Pilots who film long flights over open country need a light quadcopter, flown through its own camera, that carries far and survives rough landings. They pack it in a rucksack, repair it in the field with hand tools and fly in dry weather over dust and grass. A damaged arm must be changeable without taking the electronics out.

The aircraft carries a set digital video kit. The camera is 20 mm wide and 19.5 mm high, with M2 side threads 5.8 mm apart. The transmitter is 30.5 x 32.5 x 14.8 mm, has M1.6 threads on a 25.5 mm square and gives off 8 W. Control is by 868 MHz radio, and the aircraft must know its position by satellite. The pack is a four-cell lithium polymer battery of 1.1 Ah, about 60 x 33 x 20 mm and 87 g, with an XT30 plug.

The maker is a small workshop for sheet, turned and printed parts, with its own electronics bench. It cannot cut carbon laminate, and its printers take only rigid plastics. Moulds can be bought in.

| Target or limit | Value |
|---|---|
| Yearly volume | 400 |
| Take-off mass with battery | 250 g at most |
| Propellers | 4 inch |
| Length x width over the propeller circles | 240 x 290 mm at most |
| Height over the antennas | 160 mm at most |
| Supply | 15.2 V nominal, 17.4 V full |
| Cruise | 12 minutes at 65 W |
| Full thrust, fresh pack | at least 3 times the weight |
| Lift at each motor, overload | 4.7 N |
| Fore-and-aft knock at one motor | 50 N, no lasting bend |
| Push or pull on the power plug | 40 N |
| Camera tilt | adjustable at least from 12 to 22° up |
| Control and video range, open country | 3 km |

The designer's answer:

**What the flight asks for**

The pack holds 15.2 V x 1.1 Ah = 16.7 Wh. Twelve minutes at 65 W take 13 Wh, or 78% of it, which leaves 22% in reserve. Battery and video kit weigh about 123 g together, almost half the mass limit. The frame must therefore be small and open.

Three loads size the structure: 4.7 N of lift at the end of an arm, 50 N fore and aft at the same place, and 40 N on the power plug.

**Where the rotors and the pack go**

| Choice | Taken | Turned down | Why it loses |
|---|---|---|---|
| Rotor plan | 154 mm across, 110 mm fore and aft | square, 110 mm | only 8.4 mm between left and right discs, with a 27 mm body in the way |
| | | square, 154 mm | 154 + 101.6 = 256 mm long, over the 240 mm limit |
| Frame | four separate arms between two plates | one plate with arms | one bent arm scraps the plate and strips the electronics |
| Battery | on top | underneath | the pack would take the landings |
| Control antennas | one upright, one level | two parallel | both would be deaf in the same direction |

The discs measure 256 x 212 mm overall, with 8.4 mm between front and rear. Boards sit ahead of the video transmitter, between decks 20 mm apart. The camera is in the nose, and the satellite receiver is in the tail, clear of the pack.

**Arms that bend little and come out alone**

Carbon laminate is ruled out by the shop, so the frame is 7075-T6 aluminium sheet. Arms are 7 mm wide and 3 mm thick; plates and braces are 1.5 mm.

The rear arm is the longer one, 64 mm from its outer bolt to the motor.
- Lift: 4.7 N x 64 mm = 301 N mm. About 5.2 mm of width remains beside the bolt hole, so the stress is 301 / (5.2 x 3² / 6) = 39 N/mm².
- Stiffness: 3 x 71,700 x 15.75 / 64³ = 12.9 N/mm, a deflection of 0.36 mm.
- Knock: 50 N x 64 mm on the same section, edgewise, gives about 120 N/mm² with no help from the brace. The sheet yields near 500 N/mm².

A brace joins the two motor pads on each side and shares the knock between the arms. It lies under the motors and uses their screws.

Each arm root has two screws from below: an outer one into a press nut in the middle plate and an inner one into a standoff. The front root is forked round a board screw, so the arm slides outward with the boards in place.

**Motor, propeller and current**

The bought 1404 motor turns 2300 rpm per volt, which gives 60 / (2π x 2300) = 4.15 mN m per ampere. It holds 15 mN m at 3.6 A and reaches 33 mN m at 8 A. The three-blade propeller is estimated to take that peak at 20,000 rpm and give 3 N. This needs 20,000 / 2300 + 8 A x 0.88 Ω = 15.7 V, which a fresh pack should supply under load.

Hovering needs about 0.7 N a rotor. Thrust and torque follow speed squared, so that is 9,600 rpm, 7.6 mN m and 1.8 A, half the lasting rating. There is no gearing. Two M2 screws 5 mm apart drive the hub with 33 / 5 = 6.6 N each, and two 2 x 5 x 2.5 ball bearings carry the shaft.

At full throttle the motors draw 4 x 8 = 32 A, within the XT30's 40 A peak.

The flight controller caps the current at 40 A but cannot stop a short. A 40 A fuse, 10.1 x 3.1 x 3.1 mm, therefore sits on the speed controller between the red lead's pad and the rest of the board. Right behind the plug it would press on an antenna lead and clear the camera lead by only 0.25 mm.

**A soft nose and tail**

The nose holds the camera between two 3 mm cheeks. The lower screw pair is the pivot; the upper pair slides in arc slots from 10 to 25° and clamps the angle. The same piece forms the chin bumper and grips both control antennas.

The tail leans the satellite receiver back 10° and the video antenna 30°, because the aircraft flies nose down. The lean also takes the antenna behind the pack. Both pieces need rubbery plastic, which the shop cannot print, so they are moulded.

**A plug that takes a hand's pull**

The XT30 stands in a fork between two standoffs. Pushing loads the fork's legs on the middle plate, and pulling presses it against the top plate. Pushing is the worse case: each side carries 20 N over about 6.5 mm to its leg, or 130 N mm. On the 1.1 x 5.2 mm rear wall that gives 26 N/mm², about half of what PETG bears. Slack leads keep this force off the boards.

**What each piece is made of**

| Pieces | Material | Process | What it asks of the shape |
|---|---|---|---|
| 3 plates, 4 arms, 2 braces, 2 plate spacers | aluminium 7075-T6, black anodised | routed from sheet | flat outlines, rounded inside corners; one arm outline serves left and right |
| 6 standoffs, 2 nose standoffs | aluminium 6061-T6 | turned, tapped | round, blind threads |
| Nose, tail mount | TPU | injection moulded | slides for slots and bores; slits that flex |
| Plug holder | PETG | filament printed | legs up, supports under the shelf |
| 8 spacers | ASA | filament printed | plain tubes; ASA softens near 100 °C, later than PETG |
| Speed and flight controllers | FR4 | etched, placed, reflowed | 20 x 20 mm hole pattern |

Motors, propellers, video kit, receiver, antennas, satellite module, plugs, fuse and fasteners are bought.

**Heat and wires**

The speed controller loses an estimated 8 W in bursts, and the transmitter 8 W. Windows of 13 x 21 and 17 x 25 mm pass through both lower plates beneath them. Whether that keeps both, and the spacers under the transmitter, cool enough is not shown; temperatures must be measured in flight and standing before take-off. The boards float on silicone grommets.

Motor wires are taped along the arms, and the rear ones continue between the lower plates. The satellite lead runs over the transmitter, inside the standoffs and away from the propellers. The antenna leads plug onto the receiver from above before the top plate goes on.

**Building and repairing it**

1. Press the nuts into the middle plate and screw on the transmitter.
2. Clamp arms and plate spacers between the lower plates. Fit standoffs and board screws.
3. Add braces and motors, then the speed controller, and solder the motor wires.
4. Fit the flight controller, the plug holder with the receiver, and the power plug.
5. Add nose, camera and control antennas, then the tail.
6. Close the top plate. Fit propellers, pad, battery and strap.

To change an arm, cut its tape, undo four motor screws and two root screws, and slide it out. At a front arm, also ease the board screw in the fork by half a turn, because it pinches the plates together there. The motor stays on its wires.

**Check against the brief**

| Target | Verdict |
|---|---|
| 250 g | **Missed**: about 283 g estimated (205 g bought, 56 g sheet frame, the rest boards, wires and small parts) |
| 4 inch propellers | Met, 101.6 mm |
| 240 x 290 mm | Met, 212 x 256 mm |
| Height 160 mm | Met, 143.6 mm over the upright antenna |
| 15.2 V, 17.4 V full | Met in steady supply: motors take 17.4 V, the transmitter 26.4 V. Surges are clamped only at 29 V, so the transmitter needs a filter or a lower clamp |
| 12 minutes at 65 W | Energy suffices; cruise draw to be tested |
| Thrust 3 times weight | To be tested; 12 N / 2.8 N = 4.3 estimated |
| 4.7 N lift | Met, 39 N/mm² at the rear arm's bolt hole |
| 50 N knock | Met, about 120 N/mm² in one arm alone |
| 40 N on the plug | 26 N/mm² calculated; printed part to be tested |
| Tilt 12 to 22° | Met, 10 to 25° |
| 3 km range | To be tested |
| Arm change | Met, boards stay in |
| Field repair | Hex keys and a knife change an arm; a new motor also needs a soldering iron, and the buyer must say if that will do |
| Rucksack | 212 x 256 x 143.6 mm; how the antennas bear it is to be tested |
| Position by satellite | Module fitted; reception beside the working transmitter to be tested |
| 400 a year | Processes suit it; not costed |

Weak spots. All of them hold up release. None of the changes called for is in the model yet: it still has the aluminium frame, the present chin, screws, antennas and satellite module, the low antenna holder and the present lead ways, and it lacks the feet and the transmitter's surge guard.
- The same frame in carbon would save some 25 g, which still does not close the whole mass gap. To reach 250 g, the frame must be bought in ready-cut carbon, its load and vibration sums redone, and at least 8 g more, plus whatever the feet, the new arm section, a longer chin, a higher antenna holder and the surge guard add, taken out of screws, antennas and satellite module; a built aircraft must then be weighed.
- The upright antenna reaches 57.5 mm below the top face of the arms. The aircraft cannot stand, comes down on that antenna at every landing and is launched from the hand; legs that long would add mass. That puts fingers beside bare propellers, so the antenna must move up until the aircraft can take off from the ground on short feet, within the 160 mm height, in a holder that keeps its thin lower limb out of the front left propeller.
- With about 15 g moving at its end, a rear arm rings near √(12,900 / 0.015) / (2π) = 148 Hz. Hovering turns the rotors at 160 Hz. Balanced propellers and grommets only soften this: the new arms need a section that rings well clear of hovering and cruising speeds, and then a test.
- The chin ends only level with the lens hood, so a frontal hit is shared with the camera. It must reach further forward, and rough landings must then be tried.
- The motors and boards are open, so they must be proved over dust and grass, and there is no switch. Pulling the plug isolates the aircraft, after the radio's disarm switch has stopped the motors. The fuse must still be tested to carry the 40 A at which the flight controller caps the current and to melt in a short. The 45 mm of red lead between plug and fuse is unguarded, and a short there could still start a fire; the antenna and camera leads must be led another way before the fuse can sit right behind the plug.

design.py (build123d, millimetres) builds the pieces and their assembly, and ends with product, the parts list, where each made piece names the folder of its shop programs. Its other words: bodies: what moves as one, the first standing still; joins: how the copies of a body hold; joints: a tree, each at 0 in the pose drawn; holds_by: the pair that keeps a setting, or hand, or load; stops: copies that meet at the end of a range; cables: drawn only; order: each copy with the way it comes from, and how far; show: about six seconds of the product at work; yearly: how many are made in a year; spec: the ratings, loads, sizes and flows of such a product; drives: what moves each axis; balances: it walks, flies, swims or balances. Part 1 of 2:

FILE: design.py
"""Four inch long-range FPV quadcopter. Airframe coordinates: x to its left, y aft, z up from the top of the arms."""
from math import acos, atan2, cos, hypot, radians, sin, tan

from build123d import *


UP = (Align.CENTER, Align.CENTER, Align.MIN)
DOWN = (Align.CENTER, Align.CENTER, Align.MAX)
CUT = Mode.SUBTRACT
SIDES = (1, -1)

# Fasteners
M2, M2_PITCH, M2_CLEAR = 2, 0.4, 2.2
M1_6, M1_6_PITCH, M1_6_CLEAR = 1.6, 0.35, 1.8
BUTTON_D, BUTTON_H, SINK_D, SINK_LAND = 3.5, 1.1, 3.8, 0.3
PRESS_NUT_D, PRESS_NUT_H, PRESS_SHANK_D, PRESS_SHANK_H = 4.8, 1.4, 3.3, 1.3
PRESS_HOLE = 3.2

# Frame
PLATE_T, ARM_T, ARM_W, BODY_HALF = 1.5, 3, 7, 13.4
MOTOR_X, MOTOR_Y, MOTOR_CIRCLE, MOTOR_RELIEF = 77, 55, 9, 4
FRONT_SWEEP, REAR_SWEEP = -8.5, 26.5
FRONT_BOLT, REAR_BOLT, EAR_R = (20, -48.5), (18.5, 29), 3.8
NOSE_POST, FRONT_POST, MID_POST = (12.5, -73.2), (10, -50), (10, -13.2)
REAR_POST = (9, 27)
POST_D, POST_L, POST_THREAD, POST_DRILL, POST_DRILL_L, POST_EDGE = 3.5, 20, 5.5, 1.6, 7.5, 0.3
NOSE_POST_L = POST_L + PLATE_T + ARM_T
SLEEVE_R, SLEEVE_BORE = 2.9, 3.35  # the soft sleeves grip their standoffs and reach from plate to plate
DECK_LOBE_R, VTX_WINDOW, STACK_WINDOW = 4, (17, 25), (13, 21)
NOSE_EDGE = -74.5
BRACE_W, BRACE_BOW, BRACE_PAD_R = 3.1, 1.8, 7
SHIM_R = 3.3
BOTTOM_Z, TOP_Z = -ARM_T - PLATE_T, PLATE_T + POST_L
ROOF_Z = TOP_Z + PLATE_T
ARM_SLOT = 3
TAPE_AT, TAPE_W, TAPE_T = -28, 8, 0.2
PAD = [(-12, -ARM_W / 2, 10), (-4.5, -6, 5), (7, -5.6, 9), (13.5, -2, 9), (16.4, 2.4, 1), (14.6, 3.8, 1),
       (8, 4, 8), (3.5, 6, 5), (-4.5, 6, 4), (-9.5, ARM_W / 2, 6)]  # motor pad and guard tip: along the arm, across it, radius
KNEE = -42

# Motor, size 1404: heights from its mounting face
BELL_D, BASE_T, SEAT_Z, SEAT_D = 18.2, 2.5, 11.4, 7.5
RING_Z, RING_H, RING_BORE, RIM_H = 3.6, 5.5, 16.8, 0.7
STATOR_D, STATOR_Z, STATOR_H, TEETH, TOOTH_W, COIL_T = 14, 4.3, 4, 9, 1.2, 0.7
POLES, AIR_GAP, TUBE_D, TUBE_H = 12, 0.2, 6, 8.7
BEARING_BORE, BEARING_D, BEARING_W, BEARING_Z = 2, 5, 2.5, (1, 6.2)
STUD_D, STUD_L, PROP_SCREWS = 1.5, 5, 5
CLIP_Z, CLIP_T, WASHER_T = 0.4, 0.4, 0.2

# Propeller 4 x 4: radius, leading edge y and z, trailing edge y and z, thickness
HUB_D, HUB_H, BLADES, BLADE_CAMBER, TRAILING_EDGE = 11.5, 6, 3, 0.05, 0.2
HUB_POCKET_D, HUB_POCKET_H, HUB_POCKET_Y = 2.6, 4.2, 3.2
BLADE = [(4.2, 3, 5, -2.8, 0.9, 2), (10, 4.6, 6.5, -4.5, 1, 1.6), (17, 5.6, 7.8, -6.3, 0.5, 1.3),
         (24, 5.8, 8.3, -6.7, 0.6, 1.1), (30, 5.4, 7.2, -6.1, 1.3, 1), (36, 4.8, 6, -5.1, 1.8, 0.8),
         (42, 4.3, 5, -3.6, 2.2, 0.7), (47, 3.4, 4.2, -2.4, 2.6, 0.55), (49.6, 2.4, 3.7, -1.7, 2.8, 0.45), (50.8, 1.2, 3.3, -0.8, 2.9, 0.35)]
AEROFOIL = [(0.03, 0.47), (0.12, 0.83), (0.3, 1), (0.65, 0.69), (1, 0)]  # share of the chord behind the nose, share of the thickness
ROTORS = [("front left", 1, -1, 296), ("rear left", 1, 1, 315), ("rear right", -1, 1, 251), ("front right", -1, -1, 199)]  # side, end, blade angle

# Board stack, 20 x 20 pattern: places on the boards are from its centre
STACK_Y, STACK_PITCH, BOARD_T, GROMMET_HOLE = -34, 20, 1.2, 3
SPACER_D, SPACER_H, SPACER_BORE = 4.5, 3, 2.3
GROMMET_D, GROMMET_SHORT, GROMMET_LONG = 4.3, 0.8, 2.4
ESC_HALF, FC_HALF = 14, 13.5
TAB_ROOT, TAB_STEP, TAB_HALF, TAB_REAR = 9, 18.4, 7.5, 22.6
PHASE_X, PHASE_Y = 12.7, (1.3, 3.9, 6.5)
LEAD_PADS = [(4.5, 18.6), (-0.9, 18.6)]  # plus and minus, under the tab
CAP_AT, CAP_D, CAP_H, CAP_PITCH, CAP_HOLE = (-4.5, 17.9), 8, 11.5, 3.5, 0.8
FUSE_AT, FUSE_W, FUSE_L, FUSE_CAP = (4.6, 16.6), 3.1, 10.1, 2  # on the tab, above the plus pad
HEADER_Y, HEADER_PITCH, HEADER_BASE, HEADER_PIN, HEADER_PLAY = 9.6, 1.27, 1, 0.4, 0.4
VIDEO_SOCKET_AT, SIDE_MOUTH, SOCKET_L, SOCKET_H, PLUG_GRIP = (2.8, 12.5), -12.9, 4.3, 2.9, 1.7  # JST SH, 1 mm pitch
USB_MOUTH, USB_W, USB_L, USB_H = 14.1, 7.5, 5, 2.6  # USB micro-B
ESC_Z = PLATE_T + PRESS_NUT_H + SPACER_H + GROMMET_SHORT
FC_Z = ESC_Z + BOARD_T + 2 * GROMMET_LONG
STACK_HOLES = [(s * STACK_PITCH / 2, STACK_Y + e * STACK_PITCH / 2) for s in SIDES for e in SIDES]

# Video unit, camera and antenna: the DJI O3 pattern, with M1.6 on 25.5 mm and a camera 20 wide
VTX_Y, VTX_PITCH, VTX_W, VTX_L, VTX_H, VTX_ACCESS = 5.25, 25.5, 30.5, 32.5, 14.8, 4
VTX_Z = PLATE_T + SPACER_H
VTX_HOLES = [(s * VTX_PITCH / 2, VTX_Y + e * VTX_PITCH / 2) for s in SIDES for e in SIDES]
VTX_THREAD, VTX_SCREW_SINK, VTX_USB_AT, USB_C = 5, 0.8, (5.5, 1.9), (8.9, 3.1)
VTX_SOCKET_X, VTX_SOCKET_Z, VTX_CAMERA_LEAD, VTX_ANTENNA_Z = 3.5, 7.2, (7.2, 13.2), 10.5
CAM_W, CAM_H, CAM_BACK, CAM_FRONT, CAM_SCREWS, CAM_THREAD, HOOD_R = 20, 19.5, 9, 9.3, 5.8, 3, 9.4
CAM_PIVOT, CAM_TILT, CAM_RANGE = (-68.5, 8.5), 20, (10, 25)
STEM_FOOT, STEM_LEAN, STEM_D, STEM_L, STALK_D, STALK_L = (26.4, PLATE_T), 30, 7.2, 54.4, 3.5, 36
RADOME_D, RADOME_L = 15.6, 18.6
FOOT_D, FOOT_L, STEM_FLOOR, STEM_SLIT = 9, 30, 15, 2.6

# Nose and dipoles
CHEEK_IN, CHEEK_X, CHEEK_REAR, UNDER_T, PLATE_PLAY = CAM_W / 2 + 0.1, 13.1, -60.5, 1.2, 0.15
CAM_SEAT_X, CAM_SEAT_D = CHEEK_X - 0.5, 4.2
WAIST_Z, WAIST_R = (14, 16), 2.6
CHIN_TOP, SCOOP_X, SCOOP_R, SCOOP_DEPTH = 2.2, 7.2, 2.6, 1.3
CHIN_EDGE = [(2.8, -82), (6.1, -79.8), (11.3, -78.9)]
CHIN = [(BOTTOM_Z - UNDER_T, [(2.8, -78.4), (6.1, -76.8), (11.3, -76)]), (-ARM_T, CHIN_EDGE), (0.3, CHIN_EDGE),
        (CHIN_TOP, [(4.8, -79.5), (6.6, -78.8), (10.8, -77.4)])]  # height, corners of the left half
DIPOLE_L, DIPOLE_HUB_D, CRADLE_BORE = 143.6, 6.4, 6.25
UPRIGHT_AT, LEVEL_AT = (17.6, -59.4, 14.3), (0, -65.4, -8.7)
CRADLE_R, CRADLE_Z, CRADLE_SLIT, HOLDER_R, LEVEL_HALF = 5.1, (3.2, 23.2), 1.4, 4.4, 12.6
LEAD_WINDOW = 4
TIE_Z, TIE_W, TIE_T, TIE_R, TIE_PLAY = (7.2, 18.7), 1.8, 0.8, 4.7, 0.2
TIE_CORNER = (-4.1, -3.9, 0.6)  # where the ties pass through the cheek
DECK = DIPOLE_L / 2 - UPRIGHT_AT[2]  # the upright dipole's tip is the lowest point

# Tail, receiver and supply
TAIL_AT, TAIL_TILT, TAIL_W, TAIL_H, TAIL_FLOOR = (0, 54.5, -2.9), -10, 23.6, 7.4, 1.2
GPS_W, GPS_H, GPS_WINDOW = 18, 5.1, 16.4
GPS_SOCKET_X, GPS_BARB, GPS_NOTCH = -5, 0.5, (6, 38.5, 48.5)
TAIL_HOLLOWS = [((3.8, 40.2, 4.8), (8, 6.6)), ((0, 32.4, 6.2), (9, 6))]  # middle of the roof, size
XT_Y, XT_W, XT_T, XT_PINS, XT_Z, XT_H, XT_GRIP = -51.6, 10.2, 5.2, 5, 17.5, 8, 4  # XT30 plug
XT_WAIST = (0.8, 1.6, 0.5)  # its finger grip: foot, height, depth
HOLDER_FLOOR, HOLDER_WALL, CLIP_BORE = 1.2, 1.2, 3.4
RX_Y, RX_SIZE, RX_BOARD, RX_SOCKET, FOAM_T, SHELF_END = -33.8, (11, 18, 2.8), 0.8, (2.5, -7.2), 0.5, -26.4
PACK_W, PACK_FRONT, PACK_REAR, PACK_H, PACK_SEAM = 32.6, -26.5, 33.6, 20.2, -9.6
PACK_PAD, PAD_Y = (23, 35, 1.2), (MID_POST[1] + REAR_POST[1]) / 2
STRAP_W, STRAP_T, DECK_HALF = 12, 0.8, 11.7
PACK_Z = ROOF_Z + PACK_PAD[2]
BALANCE_AT = (-5, PACK_FRONT, 28.9)

# Frames that carry other pieces
CAMERA = Pos(0, *CAM_PIVOT) * Rot(-CAM_TILT, 0, 0) * Pos(0, 0, CAM_SCREWS / 2)
TAIL = Pos(*TAIL_AT) * Rot(TAIL_TILT, 0, 0)
STEM = Pos(0, *STEM_FOOT) * Rot(-STEM_LEAN, 0, 0)


def both(*places):
    """Places on the left side, and their twins on the right."""
    return [(s * p[0], *p[1:]) for p in places for s in SIDES]


def whole(half):
    """A closed outline from its left half, front to rear."""
    return half + [(-x, y, r) for x, y, r in half[::-1] if x]


def contour(circles):
    """The face inside a band laid anticlockwise round circles (x, y, r); a negative radius is a hollow."""
    spans = []
    for (x0, y0, r0), (x1, y1, r1) in zip(circles, circles[1:] + circles[:1]):
        a = atan2(y1 - y0, x1 - x0) - acos((r0 - r1) / hypot(x1 - x0, y1 - y0))
        spans.append((Vector(x0 + r0 * cos(a), y0 + r0 * sin(a)), Vector(x1 + r1 * cos(a), y1 + r1 * sin(a))))
    edges = []
    for (a, b), (c, _) in zip(spans, spans[1:] + spans[:1]):
        edges += [Edge.make_line(a, b), Edge.make_tangent_arc(b, b - a, c)]
    return Face(Wire(edges))


def rounded(corners):
    """The face of an anticlockwise polygon whose corners (x, y, r) are rounded."""
    circles = []
    for before, (x, y, r), after in zip(corners[-1:] + corners[:-1], corners, corners[1:] + corners[:1]):
        a, b = (Vector(p[0] - x, p[1] - y).normalized() for p in (before, after))
        centre = Vector(x, y) + (a + b) * (r / a.cross(b).length)
        circles.append((centre.X, centre.Y, r if b.cross(a).Z > 0 else -r))
    return contour(circles)


def sweep_of(end):
    return REAR_SWEEP if end > 0 else FRONT_SWEEP


def on_arm(end, along, across=0):
    """A point of a left arm (end -1 front, 1 rear), measured from its motor."""
    a = radians(sweep_of(end))
    return MOTOR_X + along * cos(a) - end * across * sin(a), end * MOTOR_Y + along * sin(a) + end * across * cos(a)


def motor_holes(end):
    """Four M2 on the motor's 9 mm circle."""
    return [on_arm(end, MOTOR_CIRCLE / 2 * cos(radians(a)), MOTOR_CIRCLE / 2 * sin(radians(a))) for a in range(45, 360, 90)]



def flank(lobe_r, lobe_run, neck):
    """The scalloped side that both lower plates share, from the front bolt to the tail."""
    hollow, (front, rear) = BODY_HALF + 4, (VTX_Y - VTX_PITCH / 2, VTX_Y + VTX_PITCH / 2)
    return [(*FRONT_BOLT, EAR_R), (hollow, -39.5, -4), (hollow, front - lobe_run, -4), (VTX_PITCH / 2, front, lobe_r),
            (hollow, front + lobe_run, -4), (hollow, rear - lobe_run, -4), (VTX_PITCH / 2, rear, lobe_r), neck,
            (*REAR_BOLT, EAR_R), (11, 30.2, 3)]


THROUGH_BOLTS = both(FRONT_POST, MID_POST, REAR_POST)
NUT_PLACES = both(FRONT_BOLT, REAR_BOLT) + STACK_HOLES
DECK_SCREWS = both(MID_POST, REAR_POST)
BOTTOM_OUTLINE = whole([(7.6, NOSE_EDGE - 2, -2), (*NOSE_POST, SLEEVE_R), (BODY_HALF + 3, -68.2, -3),
                        (BODY_HALF - 3, -65, 3), (*UPRIGHT_AT[:2], -5), *flank(4.5, 7.4, (17.6, 23.2, -1.8))])


def windows():
    """Air passes through both lower plates to the speed controller and the video unit."""
    with BuildSketch() as air:
        for y, size in ((STACK_Y, STACK_WINDOW), (VTX_Y, VTX_WINDOW)):
            with Locations((0, y)):
                RectangleRounded(*size, 3)
    return air.sketch


def make_bottom_plate():
    with BuildPart() as plate:
        with BuildSketch():
            add(contour(BOTTOM_OUTLINE))
            with Locations(*both(NOSE_POST), *THROUGH_BOLTS, *NUT_PLACES):
                Circle(M2_CLEAR / 2, mode=CUT)
            with Locations(*VTX_HOLES):  # the driver reaches the video unit's screws
                Circle(VTX_ACCESS / 2, mode=CUT)
            with Locations((0, -57.5)):  # way for the level dipole's lead
                RectangleRounded(8, 7, 2.5, mode=CUT)
            add(windows(), mode=CUT)
        extrude(amount=PLATE_T)
    return plate.part


def make_middle_plate():
    with BuildPart() as plate:
        with BuildSketch():
            add(contour(whole([(*FRONT_POST, SHIM_R), *flank(3, 5.6, (16.8, 22.9, -2.3))])))
            with Locations(*THROUGH_BOLTS):
                Circle(M2_CLEAR / 2, mode=CUT)
            with Locations(*VTX_HOLES):
                Circle(M1_6_CLEAR / 2, mode=CUT)
            with Locations(*NUT_PLACES):
                Circle(PRESS_HOLE / 2, mode=CUT)
            add(windows(), mode=CUT)
        extrude(amount=PLATE_T)
    return plate.part


TOP_VENT = [(2.2, -60.4, 0.8), (8.8, -64.4, 0.8), (8.8, -56.6, 0.8)]


def make_top_plate():
    hollow = DECK_HALF + 8
    with BuildPart() as plate:
        with BuildSketch():
            add(contour(whole([(0, -69.3, -5), (5.5, -72, -4.1), (*NOSE_POST, SLEEVE_R), (BODY_HALF + 3, -68.2, -3),
                               (BODY_HALF - 1.5, -64.6, 1.5), (*UPRIGHT_AT[:2], -5.4), (*FRONT_POST, 3.4), (hollow, -40, -8),
                               (hollow, -21, -8), (*MID_POST, DECK_LOBE_R), (hollow, -5, -8), (hollow, 20, -8), (*REAR_POST, DECK_LOBE_R)])))
            with Locations(*both(NOSE_POST), *THROUGH_BOLTS):
                Circle(M2_CLEAR / 2, mode=CUT)
            add(rounded(TOP_VENT), mode=CUT)
            add(rounded([(-x, y, r) for x, y, r in TOP_VENT[::-1]]), mode=CUT)
            with Locations((0, XT_Y)):
                RectangleRounded(XT_W + 0.3, XT_T + 0.3, 0.9, mode=CUT)
        extrude(amount=PLATE_T)
        with Locations(*[(x, y, PLATE_T) for x, y in DECK_SCREWS]):  # the heads under the battery are sunk
            CounterSinkHole(M2_CLEAR / 2, SINK_D / 2, counter_sink_angle=90)
    return plate.part


def arm(end, root, holes):
    """An arm as it lies on the left; turned over, it is the right one."""
    limb = [(*on_arm(end, u, v), r) for u, v, r in [(KNEE, -ARM_W / 2, 60), *PAD, (KNEE, ARM_W / 2, 60)]]
    with BuildPart() as part:
        with BuildSketch():
            add(rounded(limb[::end] + root))
            with Locations(*holes, *motor_holes(end)):
                Circle(M2_CLEAR / 2, mode=CUT)
            with Locations(on_arm(end, 0)):
                Circle(MOTOR_RELIEF / 2, mode=CUT)
        extrude(amount=ARM_T)
    return part.part


def make_front_arm():
    """Its root is forked round the stack screw, so that it slides out with the boards in place."""
    x, y = STACK_HOLES[1]
    fork = [(6.6, y + ARM_SLOT / 2, 0.8), (x + ARM_SLOT / 2, y + ARM_SLOT / 2, 1.45), (x + ARM_SLOT / 2, y - ARM_SLOT / 2, 1.45), (6.6, y - ARM_SLOT / 2, 0.8)]
    root = [(17, -44.4, 8), (12.5, -40.7, 4), (6.6, -40.7, 0.8), *fork, (6.6, -53.2, 3), (13, -53.2, 10), (22, -51.9, 20)]
    return arm(-1, root, [FRONT_BOLT, FRONT_POST])


def make_rear_arm():
    root = [(16, 32.4, 20), (5.6, 30.2, 3), (5.6, 23.4, 3), (16, 24.6, 20)]
    return arm(1, root, [REAR_BOLT, REAR_POST])


def make_side_brace():
    """Ties the motor pads of one side; it lies between arm and motor."""
    inner, outer = MOTOR_X - BRACE_W / 2, MOTOR_X + BRACE_W / 2
    neck, flare = MOTOR_Y - 16, 12
    with BuildPart() as brace:
        with BuildSketch():
            add(contour([(MOTOR_X, -MOTOR_Y, BRACE_PAD_R), (outer + flare - 0.4, -neck, -flare), (outer - BRACE_BOW + 400, 0, -400),
                         (outer + flare - 0.4, neck, -flare), (MOTOR_X, MOTOR_Y, BRACE_PAD_R), (inner - flare - 0.6, neck, -flare),
                         (inner - BRACE_BOW + 400, 0, 400), (inner - flare - 0.6, -neck, -flare)]))
            with Locations(*motor_holes(1), *motor_holes(-1)):
                Circle(M2_CLEAR / 2, mode=CUT)
            with Locations(on_arm(1, 0), on_arm(-1, 0)):
                Circle(MOTOR_RELIEF / 2, mode=CUT)
        extrude(amount=PLATE_T)
    return brace.part


SHIM_PITCH = MID_POST[1] - STACK_HOLES[0][1]


def make_plate_spacer():
    """Fills the gap between the lower plates at the middle standoff and the rear stack screw."""
    with BuildPart() as spacer:
        with BuildSketch():
            add(contour([(0, 0, SHIM_R), (6, SHIM_PITCH / 2, -4), (0, SHIM_PITCH, SHIM_R), (-6, SHIM_PITCH / 2, -4)]))
            with Locations((0, 0), (0, SHIM_PITCH)):
                Circle(M2_CLEAR / 2, mode=CUT)
        extrude(amount=ARM_T)
    return spacer.part


# ---- Turned parts

def standoff(length):
    """Tapped M2 at both ends."""
    point = POST_DRILL / 2 * 0.6
    bore = [(M2 / 2, 0), (M2 / 2, POST_THREAD), (POST_DRILL / 2, POST_THREAD), (POST_DRILL / 2, POST_DRILL_L), (0, POST_DRILL_L + point)]
    with BuildPart() as post:
        with BuildSketch(Plane.XZ):
            Polygon((POST_D / 2, 0), (POST_D / 2, length), *[(r, length - z) for r, z in bore], *bore[::-1], align=None)
        revolve(axis=Axis.Z)
        chamfer(post.edges().filter_by(GeomType.CIRCLE).group_by(SortBy.RADIUS)[-1], POST_EDGE)
    return post.part


def make_standoff():
    return standoff(POST_L)


def make_nose_standoff():
    return standoff(NOSE_POST_L)



def make_spacer():
    with BuildPart() as spacer:
        Cylinder(SPACER_D / 2, SPACER_H, align=UP)
        Hole(SPACER_BORE / 2)
    return spacer.part


def tie_loop(grow=0):
    """The way of a tie round the upright cradle."""
    return contour([(0, 0, TIE_R + grow), (*TIE_CORNER[:2], TIE_CORNER[2] + grow)])


def make_nose():
    """Camera cheeks, chin bumper and the cradles of both dipoles."""
    floor, under = -ARM_T, BOTTOM_Z - UNDER_T
    bore, (post_x, post_y) = CRADLE_BORE / 2, NOSE_POST
    with BuildPart() as nose:
        # left cheek with its waisted sleeve
        with BuildSketch(Plane.XZ.offset(-post_y)):
            with Locations((post_x, 0)):
                Polygon((0, floor), (SLEEVE_R, floor), (SLEEVE_R, WAIST_Z[0]), (WAIST_R, WAIST_Z[1]), (WAIST_R, TOP_Z), (0, TOP_Z), align=None)
        revolve(axis=Axis((*NOSE_POST, 0), (0, 0, 1)))
        with BuildSketch(Plane.YZ.offset(CHEEK_IN)) as cheek:
            Polygon((post_y, floor), (CHEEK_REAR, floor), (CHEEK_REAR, TOP_Z), (post_y, TOP_Z), align=None)
            chamfer(cheek.vertices().group_by(Axis.X)[-1].sort_by(Axis.Y)[0], 2.2)
        extrude(amount=CHEEK_X - CHEEK_IN)
        with BuildSketch(Plane.XY.offset(floor)):
            Polygon((CHEEK_X - 1, post_y), (post_x + 1.8, post_y + 1.7), (CHEEK_X - 1, post_y + 4.6), align=None)
        extrude(amount=TOP_Z - floor)
        split(bisect_by=Plane.YZ.offset(CHEEK_IN))
        with BuildSketch(Plane.YZ.offset(CHEEK_X)):  # triangular dimple
            with Locations((-65.7, 1.4)):
                RegularPolygon(2.7, 3, rotation=90)
        extrude(amount=-0.9, taper=30, mode=CUT)
        mirror(about=Plane.YZ)
        # chin bumper, faceted, with a scoop on each side of the beak
        for z, corners in CHIN:
            with BuildSketch(Plane.XY.offset(z)):
                half = [*corners, (post_x - 0.7, NOSE_EDGE)]
                Polygon(*half, *[(-x, y) for x, y in half[::-1]], align=None)
        loft(ruled=True)
        with BuildSketch(Plane.XZ.offset(-NOSE_EDGE)):
            with Locations(*both((SCOOP_X, CHIN_TOP - SCOOP_DEPTH + SCOOP_R))):
                Circle(SCOOP_R)
        extrude(amount=10, mode=CUT)
        # tongue under the plate, with the level dipole's cradle, slit from end to end
        with BuildSketch(Plane.XY.offset(under)):
            with Locations((0, post_y)):
                SlotCenterToCenter(2 * post_x, 2 * SLEEVE_R)
        extrude(amount=UNDER_T)
        y, z = LEVEL_AT[1:]
        with BuildSketch(Plane.YZ):
            with BuildLine():
                Polyline((y - HOLDER_R, z), (y - HOLDER_R, under), (post_y, under), (post_y, BOTTOM_Z), (y + 9, BOTTOM_Z), (y + 9, under))
                RadiusArc((y + 9, under), (y + HOLDER_R, z), -5)
                ThreePointArc((y + HOLDER_R, z), (y, z - HOLDER_R), (y - HOLDER_R, z))
            make_face()
            with Locations((y, z)):
                Circle(bore, mode=CUT)
                Rectangle(2 * HOLDER_R, CRADLE_SLIT, -45, align=(Align.MIN, Align.CENTER), mode=CUT)
        extrude(amount=LEVEL_HALF, both=True)
        with Locations((0, y + 6, z)):  # the lead comes along the slit and is turned into this window, which locks the dipole
            Box(LEAD_WINDOW, 12, 12, mode=CUT)
        with BuildSketch(Plane.XY.offset(BOTTOM_Z)):  # slot for the bottom plate
            add(contour([(x, y, r + PLATE_PLAY) for x, y, r in BOTTOM_OUTLINE]))
            with Locations((0, NOSE_EDGE)):
                Rectangle(40, 30, align=(Align.CENTER, Align.MIN))
        extrude(amount=PLATE_T, mode=CUT)
        # upright dipole's cradle on the left cheek
        x, y, z = UPRIGHT_AT
        web = y + TIE_CORNER[1] - TIE_CORNER[2]
        with BuildPart() as cradle:
            with Locations((x, y, CRADLE_Z[0])):
                Cylinder(CRADLE_R, CRADLE_Z[1] - CRADLE_Z[0], align=UP)
            fillet(cradle.edges().group_by(Axis.Z)[-1], 1.2)
            with BuildSketch(Plane.XY.offset(CRADLE_Z[0])):
                Polygon((CHEEK_X - 1, web), (x - 2, web), (x - 2, y), (CHEEK_X - 1, CHEEK_REAR), align=None)
            extrude(amount=TOP_Z - 1 - CRADLE_Z[0])
        with Locations((x, y, z)):
            Cylinder(bore, 30, mode=CUT)
            Box(CRADLE_R + 1, CRADLE_SLIT, 30, align=(Align.MIN, Align.CENTER, Align.CENTER), mode=CUT)
            with Locations((0, 0.2, 0)):  # the lead is turned from the slit into this slot
                Box(2 * CRADLE_R + 2, CRADLE_R + 1, 2, align=(Align.CENTER, Align.MIN, Align.CENTER), mode=CUT)
        with BuildSketch(*[Plane((x, y, level)) for level in TIE_Z]):  # grooves for the ties
            add(tie_loop(TIE_T + 2 * TIE_PLAY))
            add(tie_loop(), mode=CUT)
        extrude(amount=TIE_W / 2 + TIE_PLAY, both=True, mode=CUT)
        # standoff bores, screw holes, camera pivot and tilt slots
        with Locations(*both((*NOSE_POST, floor))):
            Cylinder(SLEEVE_BORE / 2, NOSE_POST_L, align=UP, mode=CUT)
            Cylinder(M2_CLEAR / 2, 10, mode=CUT)
        seats = [(Plane.YZ.offset(s * (CAM_SEAT_X + 1.2)), 1.2, CAM_SEAT_D, CAM_SEAT_D) for s in SIDES]
        for plane, reach, d, ends in ((Plane.YZ, 20, M2 + 0.1, M2 + 0.02), *seats):
            with BuildSketch(plane):  # through both cheeks, where the slot's ends stop the tilt; then a seat for each head
                with Locations(CAM_PIVOT):
                    Circle(d / 2)
                    with PolarLocations(CAM_SCREWS - 0.03, 1, 90 - sum(CAM_RANGE) / 2):
                        SlotOverall(CAM_SCREWS * radians(CAM_RANGE[1] - CAM_RANGE[0]) + ends, d, rotation=90)
            extrude(amount=reach, both=True, mode=CUT)
    return nose.part


def make_tail_mount():
    """Tray for the satellite module, which snaps in from below against the rim, and stem for the video antenna."""
    half, side, w, roof = TAIL_W / 2, GPS_W / 2, GPS_WINDOW / 2, TAIL_FLOOR + GPS_H
    with BuildPart() as tail:
        with BuildSketch(Plane(TAIL)):
            add(rounded(whole([(8, -28, 1), (9.4, -22.5, 5), (half, -half, 3), (half, half, 1.2)])))
        extrude(amount=TAIL_H)
        chamfer(tail.faces().sort_by(Axis(TAIL))[-1].edges(), 0.5)
        with Locations(*both((*REAR_POST, PLATE_T))):
            Cylinder(SLEEVE_R, POST_L, align=UP)
        for d, level in ((FOOT_D, 0), (STEM_D, FOOT_L), (STEM_D, STEM_L)):  # the stem thickens toward its foot
            with BuildSketch(Plane(STEM).offset(level)):
                RegularPolygon(d / 2, 8, rotation=22.5)
        loft(ruled=True)
        with Locations((0, 33.6, PLATE_T)):  # seat on the middle plate
            Box(40, 20, 10, align=(Align.CENTER, Align.MAX, Align.MAX), mode=CUT)
        with Locations(*both((*REAR_POST, PLATE_T))):
            Cylinder(SLEEVE_BORE / 2, POST_L, align=UP, mode=CUT)
        with Locations(STEM * Pos(0, 0, STEM_FLOOR)):  # the stem is open at the rear, and clasps the antenna's stalk
            Cylinder(SLEEVE_BORE / 2, STEM_L, align=UP, mode=CUT)
            Box(STEM_SLIT, FOOT_D, STEM_L, align=(Align.CENTER, Align.MIN, Align.MIN), mode=CUT)
        with Locations((STEM * Pos(0, 0, STEM_FLOOR)).position):  # way for the antenna's lead
            Box(STEM_SLIT, 10, 3, align=(Align.CENTER, Align.MAX, Align.MIN), mode=CUT)
        with BuildSketch(Plane(TAIL * Plane.YZ.location)):  # pocket; its rear wall is plumb, so that it leaves the mould
            Polygon((-side, 0), (side - roof * tan(radians(TAIL_TILT)), 0), (side, roof), (-side, roof), align=None)
        extrude(amount=side, both=True, mode=CUT)
        with BuildSketch(Plane(TAIL * Plane.XZ.location)):  # a barb on each side
            for s in SIDES:
                Polygon(*[(s * x, z) for x, z in [(side, 0), (side, TAIL_FLOOR), (side - GPS_BARB, TAIL_FLOOR), (side - GPS_BARB, TAIL_FLOOR - 0.3)][::s]], align=None)
        extrude(amount=side - 3, both=True)
        with BuildSketch(Plane(TAIL).offset(roof)):  # window over the patch
            add(rounded([(-w, -w, 1), (w, -w, 4), (w, w, 1), (-w, w, 1)]))
        extrude(amount=2, dir=(0, 0, 1), mode=CUT)
        with Locations((GPS_SOCKET_X, GPS_NOTCH[1], 0)):  # notch for the module's plug
            Box(GPS_NOTCH[0], GPS_NOTCH[2] - GPS_NOTCH[1], 18, align=(Align.CENTER, Align.MIN, Align.CENTER), mode=CUT)
        for place, size in TAIL_HOLLOWS:  # cored from below
            with Locations(place):
                Box(*size, 10, align=DOWN, mode=CUT)
    return tail.part


def xt30(grow=0):
    """Section of an XT30 plug. The cut corners mark minus and lie on the right; the square end is plus."""
    w, t = XT_W / 2 + grow, XT_T / 2 + grow
    return rounded([(w, t, 0.8), (1.2 - w, t, 0.8), (-w, t - 1.2, 0.8), (-w, 1.2 - t, 0.8), (1.2 - w, -t, 0.8), (w, -t, 0.8)])


def make_plug_holder():
    """A fork whose ribs take the XT30 by its finger grip, and a shelf for the receiver behind it.
    It grips the front standoffs and stands between the middle and the top plate."""
    foot, front, rear = XT_Z - HOLDER_FLOOR, XT_Y - XT_T / 2, XT_Y + XT_T / 2 + HOLDER_WALL
    shelf = RX_SIZE[0] / 2 + 0.1
    with BuildPart() as holder:
        with BuildSketch(Plane.XY.offset(foot)):
            with Locations((0, front)):
                Rectangle(2 * (shelf + 1), SHELF_END - front, align=(Align.CENTER, Align.MIN))
            with Locations((0, FRONT_POST[1])):
                SlotCenterToCenter(2 * FRONT_POST[0], 2 * SLEEVE_R)
            with Locations(*both(FRONT_POST)):  # clips, open to the rear
                Circle(CLIP_BORE / 2, mode=CUT)
                Rectangle(2.2, SLEEVE_R, align=(Align.CENTER, Align.MIN), mode=CUT)
            with Locations((0, XT_Y + 1.6)):  # way for the solder cups
                Rectangle(XT_PINS + 3.2, XT_T, align=(Align.CENTER, Align.MAX), mode=CUT)
            with Locations((0, rear)):  # way for the dipoles' leads
                Rectangle(2 * shelf, RX_Y - RX_SIZE[1] / 2 - rear, align=(Align.CENTER, Align.MIN), mode=CUT)
        extrude(amount=TOP_Z - foot)
        with BuildSketch(Plane.XY.offset(foot)):  # legs: half sleeves that clear the boards
            with Locations(FRONT_POST):
                Circle(SLEEVE_R)
                Circle(POST_D / 2 + 0.15, mode=CUT)
                Rectangle(8, 4, 45, align=(Align.CENTER, Align.MIN), mode=CUT)
            mirror(about=Plane.YZ)
        extrude(amount=PLATE_T - foot)
        with BuildSketch(Plane.XZ.offset(-front)):  # the fork, open to the front
            with Locations((0, XT_Z)):
                Rectangle(XT_W + 0.1, XT_H, align=(Align.CENTER, Align.MIN))
            with Locations(*both((XT_W / 2, XT_Z + XT_WAIST[0] + XT_WAIST[1] / 2))):
                Rectangle(2 * XT_WAIST[2], XT_WAIST[1] - 0.2, mode=CUT)
        extrude(amount=-XT_T - 0.1, mode=CUT)
        with Locations((0, rear, XT_Z)):
            Box(2 * shelf, SHELF_END - rear, XT_H, align=(Align.CENTER, Align.MIN, Align.MIN), mode=CUT)
        with Locations((-shelf, STACK_Y, XT_Z + 1)):  # notch for the receiver's wires
            Box(4, 5, XT_H, align=UP, mode=CUT)
    return holder.part


# ---- Boards

ESC_OUTLINE = whole([(ESC_HALF, -FC_HALF, 2), (ESC_HALF, FC_HALF, 2), (TAB_ROOT, FC_HALF, 1), (TAB_ROOT, TAB_STEP, 1),
                     (TAB_HALF, TAB_STEP + 1, 1), (TAB_HALF, TAB_REAR, 1)])
FC_OUTLINE = whole([(FC_HALF, -FC_HALF, 3), (FC_HALF, FC_HALF, 3)])
CAP_PADS = [(CAP_AT[0], CAP_AT[1] - s * CAP_PITCH / 2) for s in SIDES]  # plus, minus


def board(outline, holes=()):
    with BuildPart() as pcb:
        with BuildSketch():
            add(rounded(outline))
            with GridLocations(STACK_PITCH, STACK_PITCH, 2, 2):
                Circle(GROMMET_HOLE / 2, mode=CUT)
            for places, d in holes:
                with Locations(*places):
                    Circle(d / 2, mode=CUT)
        extrude(amount=BOARD_T)
    return pcb.part


def make_speed_controller():
    return board(ESC_OUTLINE, [(CAP_PADS, CAP_HOLE)])


def make_flight_controller():
    return board(FC_OUTLINE)


# ---- Bought: the motor

def make_motor_base():
    with BuildPart() as base:
        with BuildSketch() as foot:
            Circle(3.9)
            with PolarLocations(MOTOR_CIRCLE / 2, 4, 45):
                Circle(2.1)
            fillet(foot.vertices().group_by(SortBy.DISTANCE)[0], 0.8)
        extrude(amount=BASE_T)
        Cylinder(TUBE_D / 2, TUBE_H, align=UP)
        Hole(BEARING_D / 2 - 0.4)
        Cylinder(BEARING_D / 2, BEARING_Z[0] + BEARING_W, align=UP, mode=CUT)
        with Locations((0, 0, BEARING_Z[1])):
            Cylinder(BEARING_D / 2, BEARING_W, align=UP, mode=CUT)
        with PolarLocations(MOTOR_CIRCLE / 2, 4, 45):
            Hole(M2 / 2)
    return base.part


def make_motor_stator():
    with BuildPart() as stack:
        with BuildSketch():
            Circle(STATOR_D / 2)
            Circle(STATOR_D / 2 - 0.6, mode=CUT)
            with PolarLocations(STATOR_D / 2, TEETH, 180 / TEETH):
                Rectangle(2, 0.9, mode=CUT)
            with PolarLocations(5, TEETH):
                Rectangle(3.2, TOOTH_W)
            Circle(TUBE_D / 2 + 0.7)
            Circle(TUBE_D / 2, mode=CUT)
        extrude(amount=STATOR_H)
    return stack.part


def make_motor_winding():
    """Nine coils and the links between them."""
    with BuildPart() as coil:
        with BuildSketch(Plane.YZ.offset(3.9)):
            with Locations((0, STATOR_H / 2)):
                RectangleRounded(TOOTH_W + 2 * COIL_T, STATOR_H + 2 * COIL_T, COIL_T + 0.2)
                Rectangle(TOOTH_W, STATOR_H, mode=CUT)
        extrude(amount=2.3)
    with BuildPart() as winding:
        with PolarLocations(0, TEETH):
            add(coil.part)
        with BuildSketch(Plane.XY.offset(-0.1)):
            Circle(4.6)
            Circle(4.1, mode=CUT)
        extrude(amount=-0.4)
    return winding.part


def make_motor_flux_ring():
    with BuildPart() as ring:
        Cylinder(BELL_D / 2, RING_H, align=UP)
        Hole(RING_BORE / 2)
    return ring.part


def make_motor_magnets():
    """Twelve arc magnets in their bed of adhesive."""
    with BuildPart() as magnets:
        with BuildSketch():
            Circle(RING_BORE / 2)
            Circle(STATOR_D / 2 + AIR_GAP, mode=CUT)
            with PolarLocations(RING_BORE / 2 - 1.2, POLES):
                Rectangle(2, 0.7, mode=CUT)
        extrude(amount=STATOR_H)
    return magnets.part


def make_motor_bell():
    """The cap: rim, three pairs of spokes and the propeller seat."""
    rim, bore = RING_Z + RING_H, STATOR_D / 2 + AIR_GAP
    with BuildPart() as spoke:
        with BuildSketch(Plane.XZ):
            Polygon((3.6, SEAT_Z - 1.4), (bore + 0.4, rim + 0.1), (BELL_D / 2 - 0.3, rim + 0.1), (BELL_D / 2 - 0.3, rim + RIM_H + 0.1),
                    (3.6, SEAT_Z - 0.2), align=None)
        extrude(amount=0.5, both=True)
    with BuildPart() as bell:
        with BuildSketch(Plane.XZ):
            Polygon((bore, STATOR_Z + STATOR_H), (RING_BORE / 2, STATOR_Z + STATOR_H), (RING_BORE / 2, rim), (BELL_D / 2, rim),
                    (BELL_D / 2, rim + RIM_H - 0.2), (BELL_D / 2 - 0.2, rim + RIM_H), (bore, rim + RIM_H), align=None)
            Polygon((BEARING_BORE / 2, TUBE_H), (1.4, TUBE_H), (1.4, TUBE_H + 0.6), (SEAT_D / 2, TUBE_H + 0.6), (SEAT_D / 2, SEAT_Z),
                    (BEARING_BORE / 2, SEAT_Z), align=None)
        revolve(axis=Axis.Z)
        for start in (-20, 20):
            with PolarLocations(0, 3, start):
                add(spoke.part)
        with GridLocations(PROP_SCREWS, 0, 2, 1):
            Hole(M2 / 2)
    return bell.part


def make_motor_shaft():
    r, groove = BEARING_BORE / 2, 0.75
    with BuildPart() as shaft:
        with BuildSketch(Plane.XZ):
            Polygon((0, 0.05), (r, 0.05), (r, CLIP_Z), (groove, CLIP_Z), (groove, CLIP_Z + CLIP_T), (r, CLIP_Z + CLIP_T), (r, SEAT_Z),
                    (STUD_D / 2, SEAT_Z), (STUD_D / 2, SEAT_Z + STUD_L - 0.3), (STUD_D / 2 - 0.2, SEAT_Z + STUD_L), (0, SEAT_Z + STUD_L), align=None)
        revolve(axis=Axis.Z)
    return shaft.part


def ring(bore, d, h):
    with BuildPart() as part:
        Cylinder(d / 2, h, align=UP)
        Hole(bore / 2)
    return part.part


def make_motor_bearing_outer():
    return ring(3.1, BEARING_D, BEARING_W)


def make_motor_bearing_inner():
    return ring(BEARING_BORE, 3, BEARING_W)


def make_motor_washer():
    return ring(BEARING_BORE, 2.9, WASHER_T)


def make_motor_clip():
    with BuildPart() as clip:
        Cylinder(2, CLIP_T, align=UP)
        Hole(0.75)
        Box(3, 1.25, 1, align=(Align.MIN, Align.CENTER, Align.MIN), mode=CUT)
    return clip.part


# ---- Bought: the propellers

def blade_section(station, hand):
    """An aerofoil's points, from the trailing edge over the top, round the nose and back below."""
    _, lead_y, lead_z, trail_y, trail_z, thick = station
    nose, chord = Vector(lead_y, lead_z), Vector(trail_y - lead_y, trail_z - lead_z)
    up = Vector(chord.Y, -chord.X).normalized()
    top, bottom = ([nose + chord * f + up * (4 * f * (1 - f) * BLADE_CAMBER * chord.length + face * (full * thick + f * (1 - full) * TRAILING_EDGE) / 2)
                    for f, full in AEROFOIL] for face in SIDES)
    return [(hand * p.X, p.Y) for p in [*top[::-1], nose, *bottom]]


def propeller(hand):
    """T-mount hub: 1.5 bore, two M2 at 5 mm. Hand 1 turns anticlockwise, seen from above."""
    with BuildPart() as blade:
        for station in BLADE:
            points = blade_section(station, hand)
            with BuildSketch(Plane.YZ.offset(station[0])):
                with BuildLine():
                    Spline(points)
                    Line(points[-1], points[0])
                make_face()
        loft()
    with BuildPart() as prop:
        Cylinder(HUB_D / 2, HUB_H, align=UP, rotation=(0, 0, 60))
        with PolarLocations(0, BLADES):
            add(blade.part)
        Hole((STUD_D + 0.04) / 2)
        with GridLocations(PROP_SCREWS, 0, 2, 1):
            Hole(M2_CLEAR / 2)
        with GridLocations(0, 2 * HUB_POCKET_Y, 1, 2):
            Cylinder(HUB_POCKET_D / 2, HUB_POCKET_H, align=UP, mode=CUT)
    return prop.part


def make_propeller_ccw():
    return propeller(1)


def make_propeller_cw():
    return propeller(-1)


# ---- Bought: fasteners

def make_cap_screw(length, d=M2, head=3.8):
    """ISO 4762, M2 or M1.6."""
    with BuildPart() as screw:
        Cylinder(head / 2, d, align=UP)
        chamfer(screw.edges().group_by(Axis.Z)[-1], d / 10)
        Cylinder(d / 2, length, align=DOWN)
        chamfer(screw.edges().group_by(Axis.Z)[0], 0.12 * d)
        with BuildSketch(Plane.XY.offset(d)):
            RegularPolygon(0.75, 6, major_radius=False)
        extrude(amount=-0.55 * d, mode=CUT)
    return screw.part


def make_button_screw(length):
    """M2 with a button head and a 1.3 socket."""
    with BuildPart() as screw:
        with BuildSketch(Plane.XZ):
            with BuildLine():
                Polyline((0.9, BUTTON_H), (0, BUTTON_H), (0, -length), (0.76, -length), (M2 / 2, 0.24 - length), (M2 / 2, 0), (BUTTON_D / 2, 0), (BUTTON_D / 2, 0.3))
                RadiusArc((BUTTON_D / 2, 0.3), (0.9, BUTTON_H), -1.6)
            make_face()
        revolve(axis=Axis.Z)
        with BuildSketch(Plane.XY.offset(BUTTON_H)):
            RegularPolygon(0.65, 6, major_radius=False)
        extrude(amount=-0.8, mode=CUT)
    return screw.part


def make_countersunk_screw(length):
    """M2 with the small head of DIN 965 and a 1.3 socket; the cone ends at z = 0."""
    tip = SINK_LAND - length
    with BuildPart() as screw:
        with BuildSketch(Plane.XZ):
            Polygon((0, SINK_LAND), (0, tip), (0.8, tip), (M2 / 2, tip + 0.2), (M2 / 2, (M2 - SINK_D) / 2), (SINK_D / 2, 0), (SINK_D / 2, SINK_LAND), align=None)
        revolve(axis=Axis.Z)
        with BuildSketch(Plane.XY.offset(SINK_LAND)):
            RegularPolygon(0.65, 6, major_radius=False)
        extrude(amount=-0.8, mode=CUT)
    return screw.part


def make_press_nut():
    with BuildPart() as nut:
        Cylinder(PRESS_NUT_D / 2, PRESS_NUT_H, align=UP)
        Cylinder(PRESS_SHANK_D / 2, PRESS_SHANK_H, align=DOWN)
        chamfer(nut.edges().group_by(Axis.Z)[0] + nut.edges().group_by(Axis.Z)[-1], 0.2)
        Hole(M2 / 2)
    return nut.part


def make_stack_nut():
    with BuildPart() as nut:
        with BuildSketch():
            RegularPolygon(2, 6, major_radius=False)
            Circle(M2 / 2, mode=CUT)
        extrude(amount=1.6)
    return nut.part


def make_grommet():
    """The board's underside lies on z = 0; the long flange is above it."""
    with BuildPart() as grommet:
        with Locations((0, 0, BOARD_T)):
            Cylinder(GROMMET_D / 2, GROMMET_LONG, align=UP)
        Cylinder(GROMMET_D / 2, GROMMET_SHORT, align=DOWN)
        Cylinder(GROMMET_HOLE / 2, BOARD_T, align=UP)
        Hole(M2 / 2 + 0.02)
    return grommet.part


def make_cable_tie():
    with BuildPart() as tie:
        extrude(tie_loop(TIE_T), amount=TIE_W / 2, both=True)
        with Locations((-1, CRADLE_R + 1.4)):
            Box(3, 2.4, 3)
        extrude(tie_loop(), amount=TIE_W, both=True, mode=CUT)
    return tie.part


PHASE_D = 1.1


def make_arm_tape():
    """One turn of cloth tape round an arm and its three wires."""
    top, wires = PHASE_D + 0.1, 1.5 * PHASE_D + 0.3
    inside = [(ARM_W / 2, -ARM_T), (ARM_W / 2, 0), (wires, top), (-wires, top), (-ARM_W / 2, 0), (-ARM_W / 2, -ARM_T)]
    with BuildPart() as tape:
        with BuildSketch(Plane.YZ):
            Polygon(*inside, align=None)
            offset(amount=TAPE_T)
            Polygon(*inside, align=None, mode=CUT)
        extrude(amount=TAPE_W / 2, both=True)
    return tape.part


# ---- Bought: video, radio and supply

def make_camera():
    """Looks along -y; the origin lies amid its four M2 side threads."""
    r, face = HOOD_R, -CAM_FRONT
    with BuildPart() as camera:
        with BuildSketch(Plane.XZ.offset(-CAM_BACK)):
            RectangleRounded(CAM_W, CAM_H, 3)
        extrude(amount=CAM_BACK + 4)
        with BuildSketch(Plane.YZ):  # the case slopes toward the barrel, above and below
            Polygon((0, CAM_H / 2), (-4, CAM_H / 2), (-4, CAM_H / 2 - 1.5), align=None)
            mirror(about=Plane.XZ)
        extrude(amount=CAM_W, both=True, mode=CUT)
        with BuildSketch(Plane.XY):  # barrel, hood and the stepped ring round the lens
            Polygon((0, -3), (r - 1.2, -3), (r, -5.5), (r, face - 2.3), (r - 0.9, face - 2.3), (r - 1.1, face - 0.2), (7.7, face - 0.2), (7.7, face + 0.4),
                    (7.3, face + 0.4), (7.1, face), (6.6, face), (6.2, face + 1), (0, face + 1), align=None)
        revolve(axis=Axis.Y)
        with BuildSketch(Plane.XY):  # the hood stands out above and below the lens
            for s in SIDES:
                Polygon(*[(s * x, face - y) for x, y in [(3.6, 2.5), (5, 0.7), (r + 1, 0.7), (r + 1, 2.5)][::-s]], align=None)
        extrude(amount=r + 1, both=True, mode=CUT)
        with Locations(*[Pos(s * CAM_W / 2, 0, e * CAM_SCREWS / 2) * Rot(0, s * 90, 0) for s in SIDES for e in SIDES]):
            Cylinder(M2 / 2, CAM_THREAD, align=DOWN, mode=CUT)
    return camera.part


def make_camera_lens():
    with BuildPart() as lens:
        with BuildSketch(Plane.XY):
            with BuildLine():
                Polyline((0, -1.5), (0, 0), (6, 0), (6, -0.4))
                RadiusArc((6, -0.4), (0, -1.5), 17)
            make_face()
            with Locations((2.2, -1.4)):  # rim of the inner element
                Circle(0.2, mode=CUT)
        revolve(axis=Axis.Y)
    return lens.part

def make_video_unit():
    side = Plane.YZ.offset(VTX_W / 2)
    with BuildPart() as unit:
        with BuildSketch():
            RectangleRounded(VTX_W, VTX_L, 2.8)
        extrude(amount=VTX_H)
        with BuildSketch(side):
            with Locations((-1, 9.5)):  # vents
                with GridLocations(1.8, 0, 10, 1):
                    SlotOverall(3.4, 0.7, rotation=-50)
            with Locations((0.4, 7.2)):  # card slot
                SlotOverall(11.6, 1.1)
        extrude(amount=-1.5, mode=CUT)
        with BuildSketch(side):
            with Locations(VTX_USB_AT):
                SlotOverall(*USB_C)
        extrude(amount=-USB_L, mode=CUT)
        with BuildSketch(Plane.XZ.offset(0.6)):  # bevel between the corner posts
            Polygon((VTX_W / 2, VTX_H - 2.3), (VTX_W / 2, VTX_H), (VTX_W / 2 - 1.4, VTX_H), align=None)
            mirror(about=Plane.YZ)
        extrude(amount=10, both=True, mode=CUT)
        with GridLocations(VTX_PITCH, VTX_PITCH, 2, 2):
            Cylinder(M1_6 / 2, VTX_THREAD, align=UP, mode=CUT)
            with Locations((0, 0, VTX_H)):
                Cylinder(1.7, VTX_SCREW_SINK, align=DOWN, mode=CUT)
        with Locations(Pos(VTX_SOCKET_X, -VTX_L / 2, VTX_SOCKET_Z) * Rot(0, 0, 180)):  # six-pole socket
            add(socket_mouth(6), mode=CUT)
        for end, x, z in ((-1, *VTX_CAMERA_LEAD), (1, 0, VTX_ANTENNA_Z)):  # coaxial sockets
            with Locations(Pos(x, end * VTX_L / 2, z) * Rot(90, 0, 0)):
                Box(3.6, 2.4, 3, mode=CUT)
                Cylinder(1, 3)
            with Locations((x, end * (VTX_L / 2 + 1), z)):
                Box(3.6, 2, 2.4, mode=CUT)
    return unit.part


def make_video_unit_port():
    """USB-C shell; it stands a little out of the case."""
    with BuildPart() as port:
        with BuildSketch(Plane.YZ.offset(0.3)):
            SlotOverall(*USB_C)
        extrude(amount=-USB_L - 0.3)
        with BuildSketch(Plane.YZ.offset(0.3)):
            SlotOverall(USB_C[0] - 0.6, USB_C[1] - 0.6)
            Rectangle(6.6, 0.7, mode=CUT)
        extrude(amount=-USB_L + 0.5, mode=CUT)
    return port.part


def make_video_unit_screw():
    """The bright head of a case screw."""
    with BuildPart() as head:
        Cylinder(1.4, VTX_SCREW_SINK, align=UP)
        chamfer(head.edges().group_by(Axis.Z)[-1], 0.2)
        with BuildSketch(Plane.XY.offset(VTX_SCREW_SINK)):
            RegularPolygon(0.65, 6, major_radius=False)
        extrude(amount=-0.6, mode=CUT)
    return head.part


def make_video_antenna():
    with BuildPart() as antenna:
        Cylinder(RADOME_D / 2, RADOME_L, align=UP)
        fillet(antenna.edges().group_by(Axis.Z)[-1], 1.5)
        fillet(antenna.edges().group_by(Axis.Z)[0], 0.8)
        Cylinder(STALK_D / 2, STALK_L, align=DOWN)
    return antenna.part


def make_dipole():
    tip, hub, wire, cap = DIPOLE_L / 2, DIPOLE_HUB_D / 2, 1, 2.05
    with BuildPart() as dipole:
        with BuildSketch(Plane.XZ):
            with BuildLine():
                Polyline((0, tip), (0, 0), (hub, 0), (hub, 9), (2.8, 12), (2.7, 21.3), (2.3, 21.7), (wire, 21.7), (wire, tip - 15.5),
                         (cap - 0.5, tip - 15.5), (cap, tip - 14.8), (cap, tip - cap))
                RadiusArc((cap, tip - cap), (0, tip), -cap)
            make_face()
        revolve(axis=Axis.Z)
        mirror(about=Plane.XY)
    return dipole.part


def make_satellite_module():
    with BuildPart() as module:
        with BuildSketch():
            RectangleRounded(GPS_W, GPS_W, 1)
        extrude(amount=GPS_H)
        chamfer(module.edges().group_by(Axis.Z)[-1], 0.4)
        with Locations((0.8, 0, GPS_H)):  # feed pin of the ceramic patch
            Cylinder(1, 0.2, align=UP)
        with Locations(Pos(GPS_SOCKET_X, -GPS_W / 2, 0.3) * Rot(0, 0, 180)):  # four-pole socket
            add(socket_mouth(4), mode=CUT)
    return module.part


def make_receiver():
    """Board with two U.FL sockets at its front, a shield and a bind button."""
    with BuildPart() as receiver:
        Box(*RX_SIZE[:2], RX_BOARD, align=UP)
        with Locations(*both(RX_SOCKET)):
            Cylinder(1, RX_SIZE[2], align=UP)
        with Locations((1, 0)):
            Box(8, 9, RX_SIZE[2] - 0.4, align=UP)
        with Locations((0, 6.8)):
            Box(3, 2, RX_BOARD + 0.8, align=UP)
    return receiver.part


def make_mounting_tape():
    with BuildPart() as tape:
        Box(RX_SIZE[0] - 2, RX_SIZE[1] - 4, FOAM_T, align=UP)
    return tape.part


def make_battery():
    half = PACK_W / 2
    outline = rounded(whole([(6.5, PACK_FRONT, 26), (half, PACK_FRONT + 3.4, 7), (half, PACK_REAR, 1.2)]))
    with BuildPart() as pack:
        extrude(outline, amount=PACK_H)
        fillet(pack.edges().group_by(Axis.Z)[0] + pack.edges().group_by(Axis.Z)[-1], 0.7)
        with BuildSketch(Plane.XZ.offset(-PACK_SEAM)):  # the wrap sinks in between the four cells
            with Locations((0, PACK_H + 1.2)):
                with GridLocations(PACK_W / 4, 0, 3, 1):
                    Circle(1.6)
        extrude(amount=PACK_SEAM - PACK_REAR - 1, mode=CUT)
        with BuildSketch(Plane.XZ.offset(-PACK_SEAM)):  # seam of the tape over the cells' tabs
            with Locations((0, PACK_H / 2)):
                Rectangle(PACK_W + 2, PACK_H + 2)
                RectangleRounded(PACK_W - 0.3, PACK_H - 0.3, 0.6, mode=CUT)
        extrude(amount=0.4, mode=CUT)
    return pack.part


def make_balance_plug():
    """JST XH, five poles; it lies against the pack."""
    with BuildPart() as plug:
        Box(13.4, 3.6, 5, align=(Align.CENTER, Align.MAX, Align.CENTER))
        with Locations((0, -1.8, 2.5)):
            with GridLocations(2.5, 0, 5, 1):
                Box(1.3, 1.6, 4, mode=CUT)
        with Locations((0, -3.6, 0.6)):
            with GridLocations(2.5, 0, 5, 1):
                Box(1, 1, 1.8, mode=CUT)
            with GridLocations(12.6, 0, 2, 1):  # key ribs
                Box(0.8, 1.2, 3.8)
    return plug.part


def make_battery_pad():
    with BuildPart() as pad:
        with BuildSketch():
            RectangleRounded(*PACK_PAD[:2], 2)
        extrude(amount=PACK_PAD[2])
    return pad.part


def make_battery_strap():
    """Goes round the pack and the top plate, and doubles back through its buckle on the right."""
    half = PACK_W / 2
    band = [(DECK_HALF - 0.1, TOP_Z + 0.1, 0.15), (half - 0.7, PACK_Z + 0.7, 0.7), (half - 0.7, PACK_Z + PACK_H - 0.7, 0.7)]
    outer, inner = (contour(whole([(x, z, r + grow) for x, z, r in band])) for grow in (STRAP_T, 0))
    with BuildPart() as strap:
        with BuildSketch(Plane.XZ):
            add(outer)
            with Locations((-half - STRAP_T, PACK_Z + 2)):
                Rectangle(2 * STRAP_T, 9, align=(Align.CENTER, Align.MIN))
            add(inner, mode=CUT)
        extrude(amount=STRAP_W / 2, both=True)
        with Locations((-half, 0, PACK_Z + 12)):
            Box(2.4, STRAP_W + 3, 4, align=(Align.MAX, Align.CENTER, Align.CENTER))
    return strap.part


XT_NOSE, XT_CUP = 5, 3


def make_power_inlet():
    """XT30 with pins, on the aircraft."""
    with BuildPart() as plug:
        extrude(xt30(), amount=XT_H)
        with BuildSketch(Plane.XY.offset(XT_H)):
            add(xt30(-0.6))
            with GridLocations(XT_PINS, 0, 2, 1):
                Circle(1, mode=CUT)
        extrude(amount=-XT_NOSE, mode=CUT)
        with Locations(*both((XT_W / 2, 0, XT_WAIST[0]))):
            Box(2 * XT_WAIST[2], XT_T, XT_WAIST[1], align=UP, mode=CUT)
        with GridLocations(XT_PINS, 0, 2, 1):
            Cylinder(1.3, XT_CUP, align=DOWN)
    return plug.part


def make_battery_plug():
    """XT30 with sockets, on the battery's leads."""
    with BuildPart() as plug:
        extrude(xt30(), amount=XT_GRIP)
        with BuildSketch():
            add(xt30(-0.6))
            with GridLocations(XT_PINS, 0, 2, 1):
                Circle(1, mode=CUT)
        extrude(amount=-XT_NOSE + 0.2)
        with BuildSketch(Plane.XY.offset(XT_GRIP)):  # the cover is open round the leads
            add(xt30(-0.7))
        extrude(amount=-1, mode=CUT)
    return plug.part


# ---- Bought: parts on the boards

def make_capacitor():
    with BuildPart() as can:
        Cylinder(CAP_D / 2, CAP_H, align=UP)
        fillet(can.edges().filter_by(GeomType.CIRCLE), 0.5)
        with GridLocations(0, CAP_PITCH, 1, 2):
            Cylinder(0.3, BOARD_T + 0.8, align=DOWN)
    return can.part


def make_fuse():
    """A ceramic body between two end caps, which are soldered to the board."""
    with BuildPart() as fuse:
        with Locations((0, 0, FUSE_W / 2)):
            Box(FUSE_W - 0.3, FUSE_L - 1, FUSE_W - 0.3)
            with GridLocations(0, FUSE_L - FUSE_CAP, 1, 2):
                Box(FUSE_W, FUSE_CAP, FUSE_W)
    return fuse.part


def make_usb_socket():
    """The mouth lies on y = 0 and faces +y."""
    w = USB_W / 2
    with BuildPart() as socket:
        with BuildSketch(Plane.XZ):
            add(rounded([(1 - w, 0, 0.5), (w - 1, 0, 0.5), (w, 1.1, 0.5), (w, USB_H, 0.5), (-w, USB_H, 0.5), (-w, 1.1, 0.5)]))
        extrude(amount=USB_L)
        with BuildSketch(Plane.XZ):
            add(socket.faces().sort_by(Axis.Y)[-1].rotate(Axis.X, -90))
            offset(amount=-0.3)
            with Locations((0, 1.6)):
                Rectangle(5, 0.6, mode=CUT)
        extrude(amount=3.5, mode=CUT)
    return socket.part


def socket_mouth(poles):
    """The keyed room for a JST SH plug."""
    with BuildPart() as mouth:
        with Locations((0, 0, SOCKET_H / 2)):
            Box(poles + 0.6, 6, 1.9)
            with Locations((0, 0, 0.6)):
                Box(poles + 1.2, 6, 0.7)
    return mouth.part


def make_socket(poles):
    """JST SH, side entry: the mouth lies on y = 0 and faces +y."""
    with BuildPart() as socket:
        Box(poles + 2, SOCKET_L, SOCKET_H, align=(Align.CENTER, Align.MAX, Align.MIN))
        add(socket_mouth(poles), mode=CUT)
    return socket.part


def make_plug(poles):
    with BuildPart() as plug:
        with Locations((0, 0, SOCKET_H / 2)):
            Box(poles + 1, PLUG_GRIP, SOCKET_H - 0.2, align=(Align.CENTER, Align.MIN, Align.CENTER))
            Box(poles + 0.64, 2.9, 1.9, align=(Align.CENTER, Align.MAX, Align.CENTER))
            with Locations((0, 0, 0.6)):
                Box(poles + 1.2, 2.9, 0.7, align=(Align.CENTER, Align.MAX, Align.CENTER))
    return plug.part


def make_stack_socket():
    with BuildPart() as socket:
        Box(4 * HEADER_PITCH + 0.4, 3, 2 * GROMMET_LONG - HEADER_BASE - HEADER_PLAY, align=UP)
        with Locations((0, 0, 0.6)):
            with GridLocations(HEADER_PITCH, HEADER_PITCH, 4, 2):
                Box(HEADER_PIN, HEADER_PIN, 4, align=UP, mode=CUT)
    return socket.part


def make_stack_header():
    with BuildPart() as header:
        Box(4 * HEADER_PITCH, 3.4, HEADER_BASE, align=DOWN)
        with GridLocations(HEADER_PITCH, HEADER_PITCH, 4, 2):
            Box(HEADER_PIN, HEADER_PIN, HEADER_BASE + 2.7, align=DOWN)
    return header.part


# ---- Places

AIR = Pos(0, 0, DECK)
OVER = Rot(0, 180, 0)
ESC, FC = AIR * Pos(0, STACK_Y, ESC_Z), AIR * Pos(0, STACK_Y, FC_Z)
BASES = [AIR * Pos(s * MOTOR_X, e * MOTOR_Y, PLATE_T) * Rot(0, 0, s * sweep_of(e)) for _, s, e, _ in ROTORS]
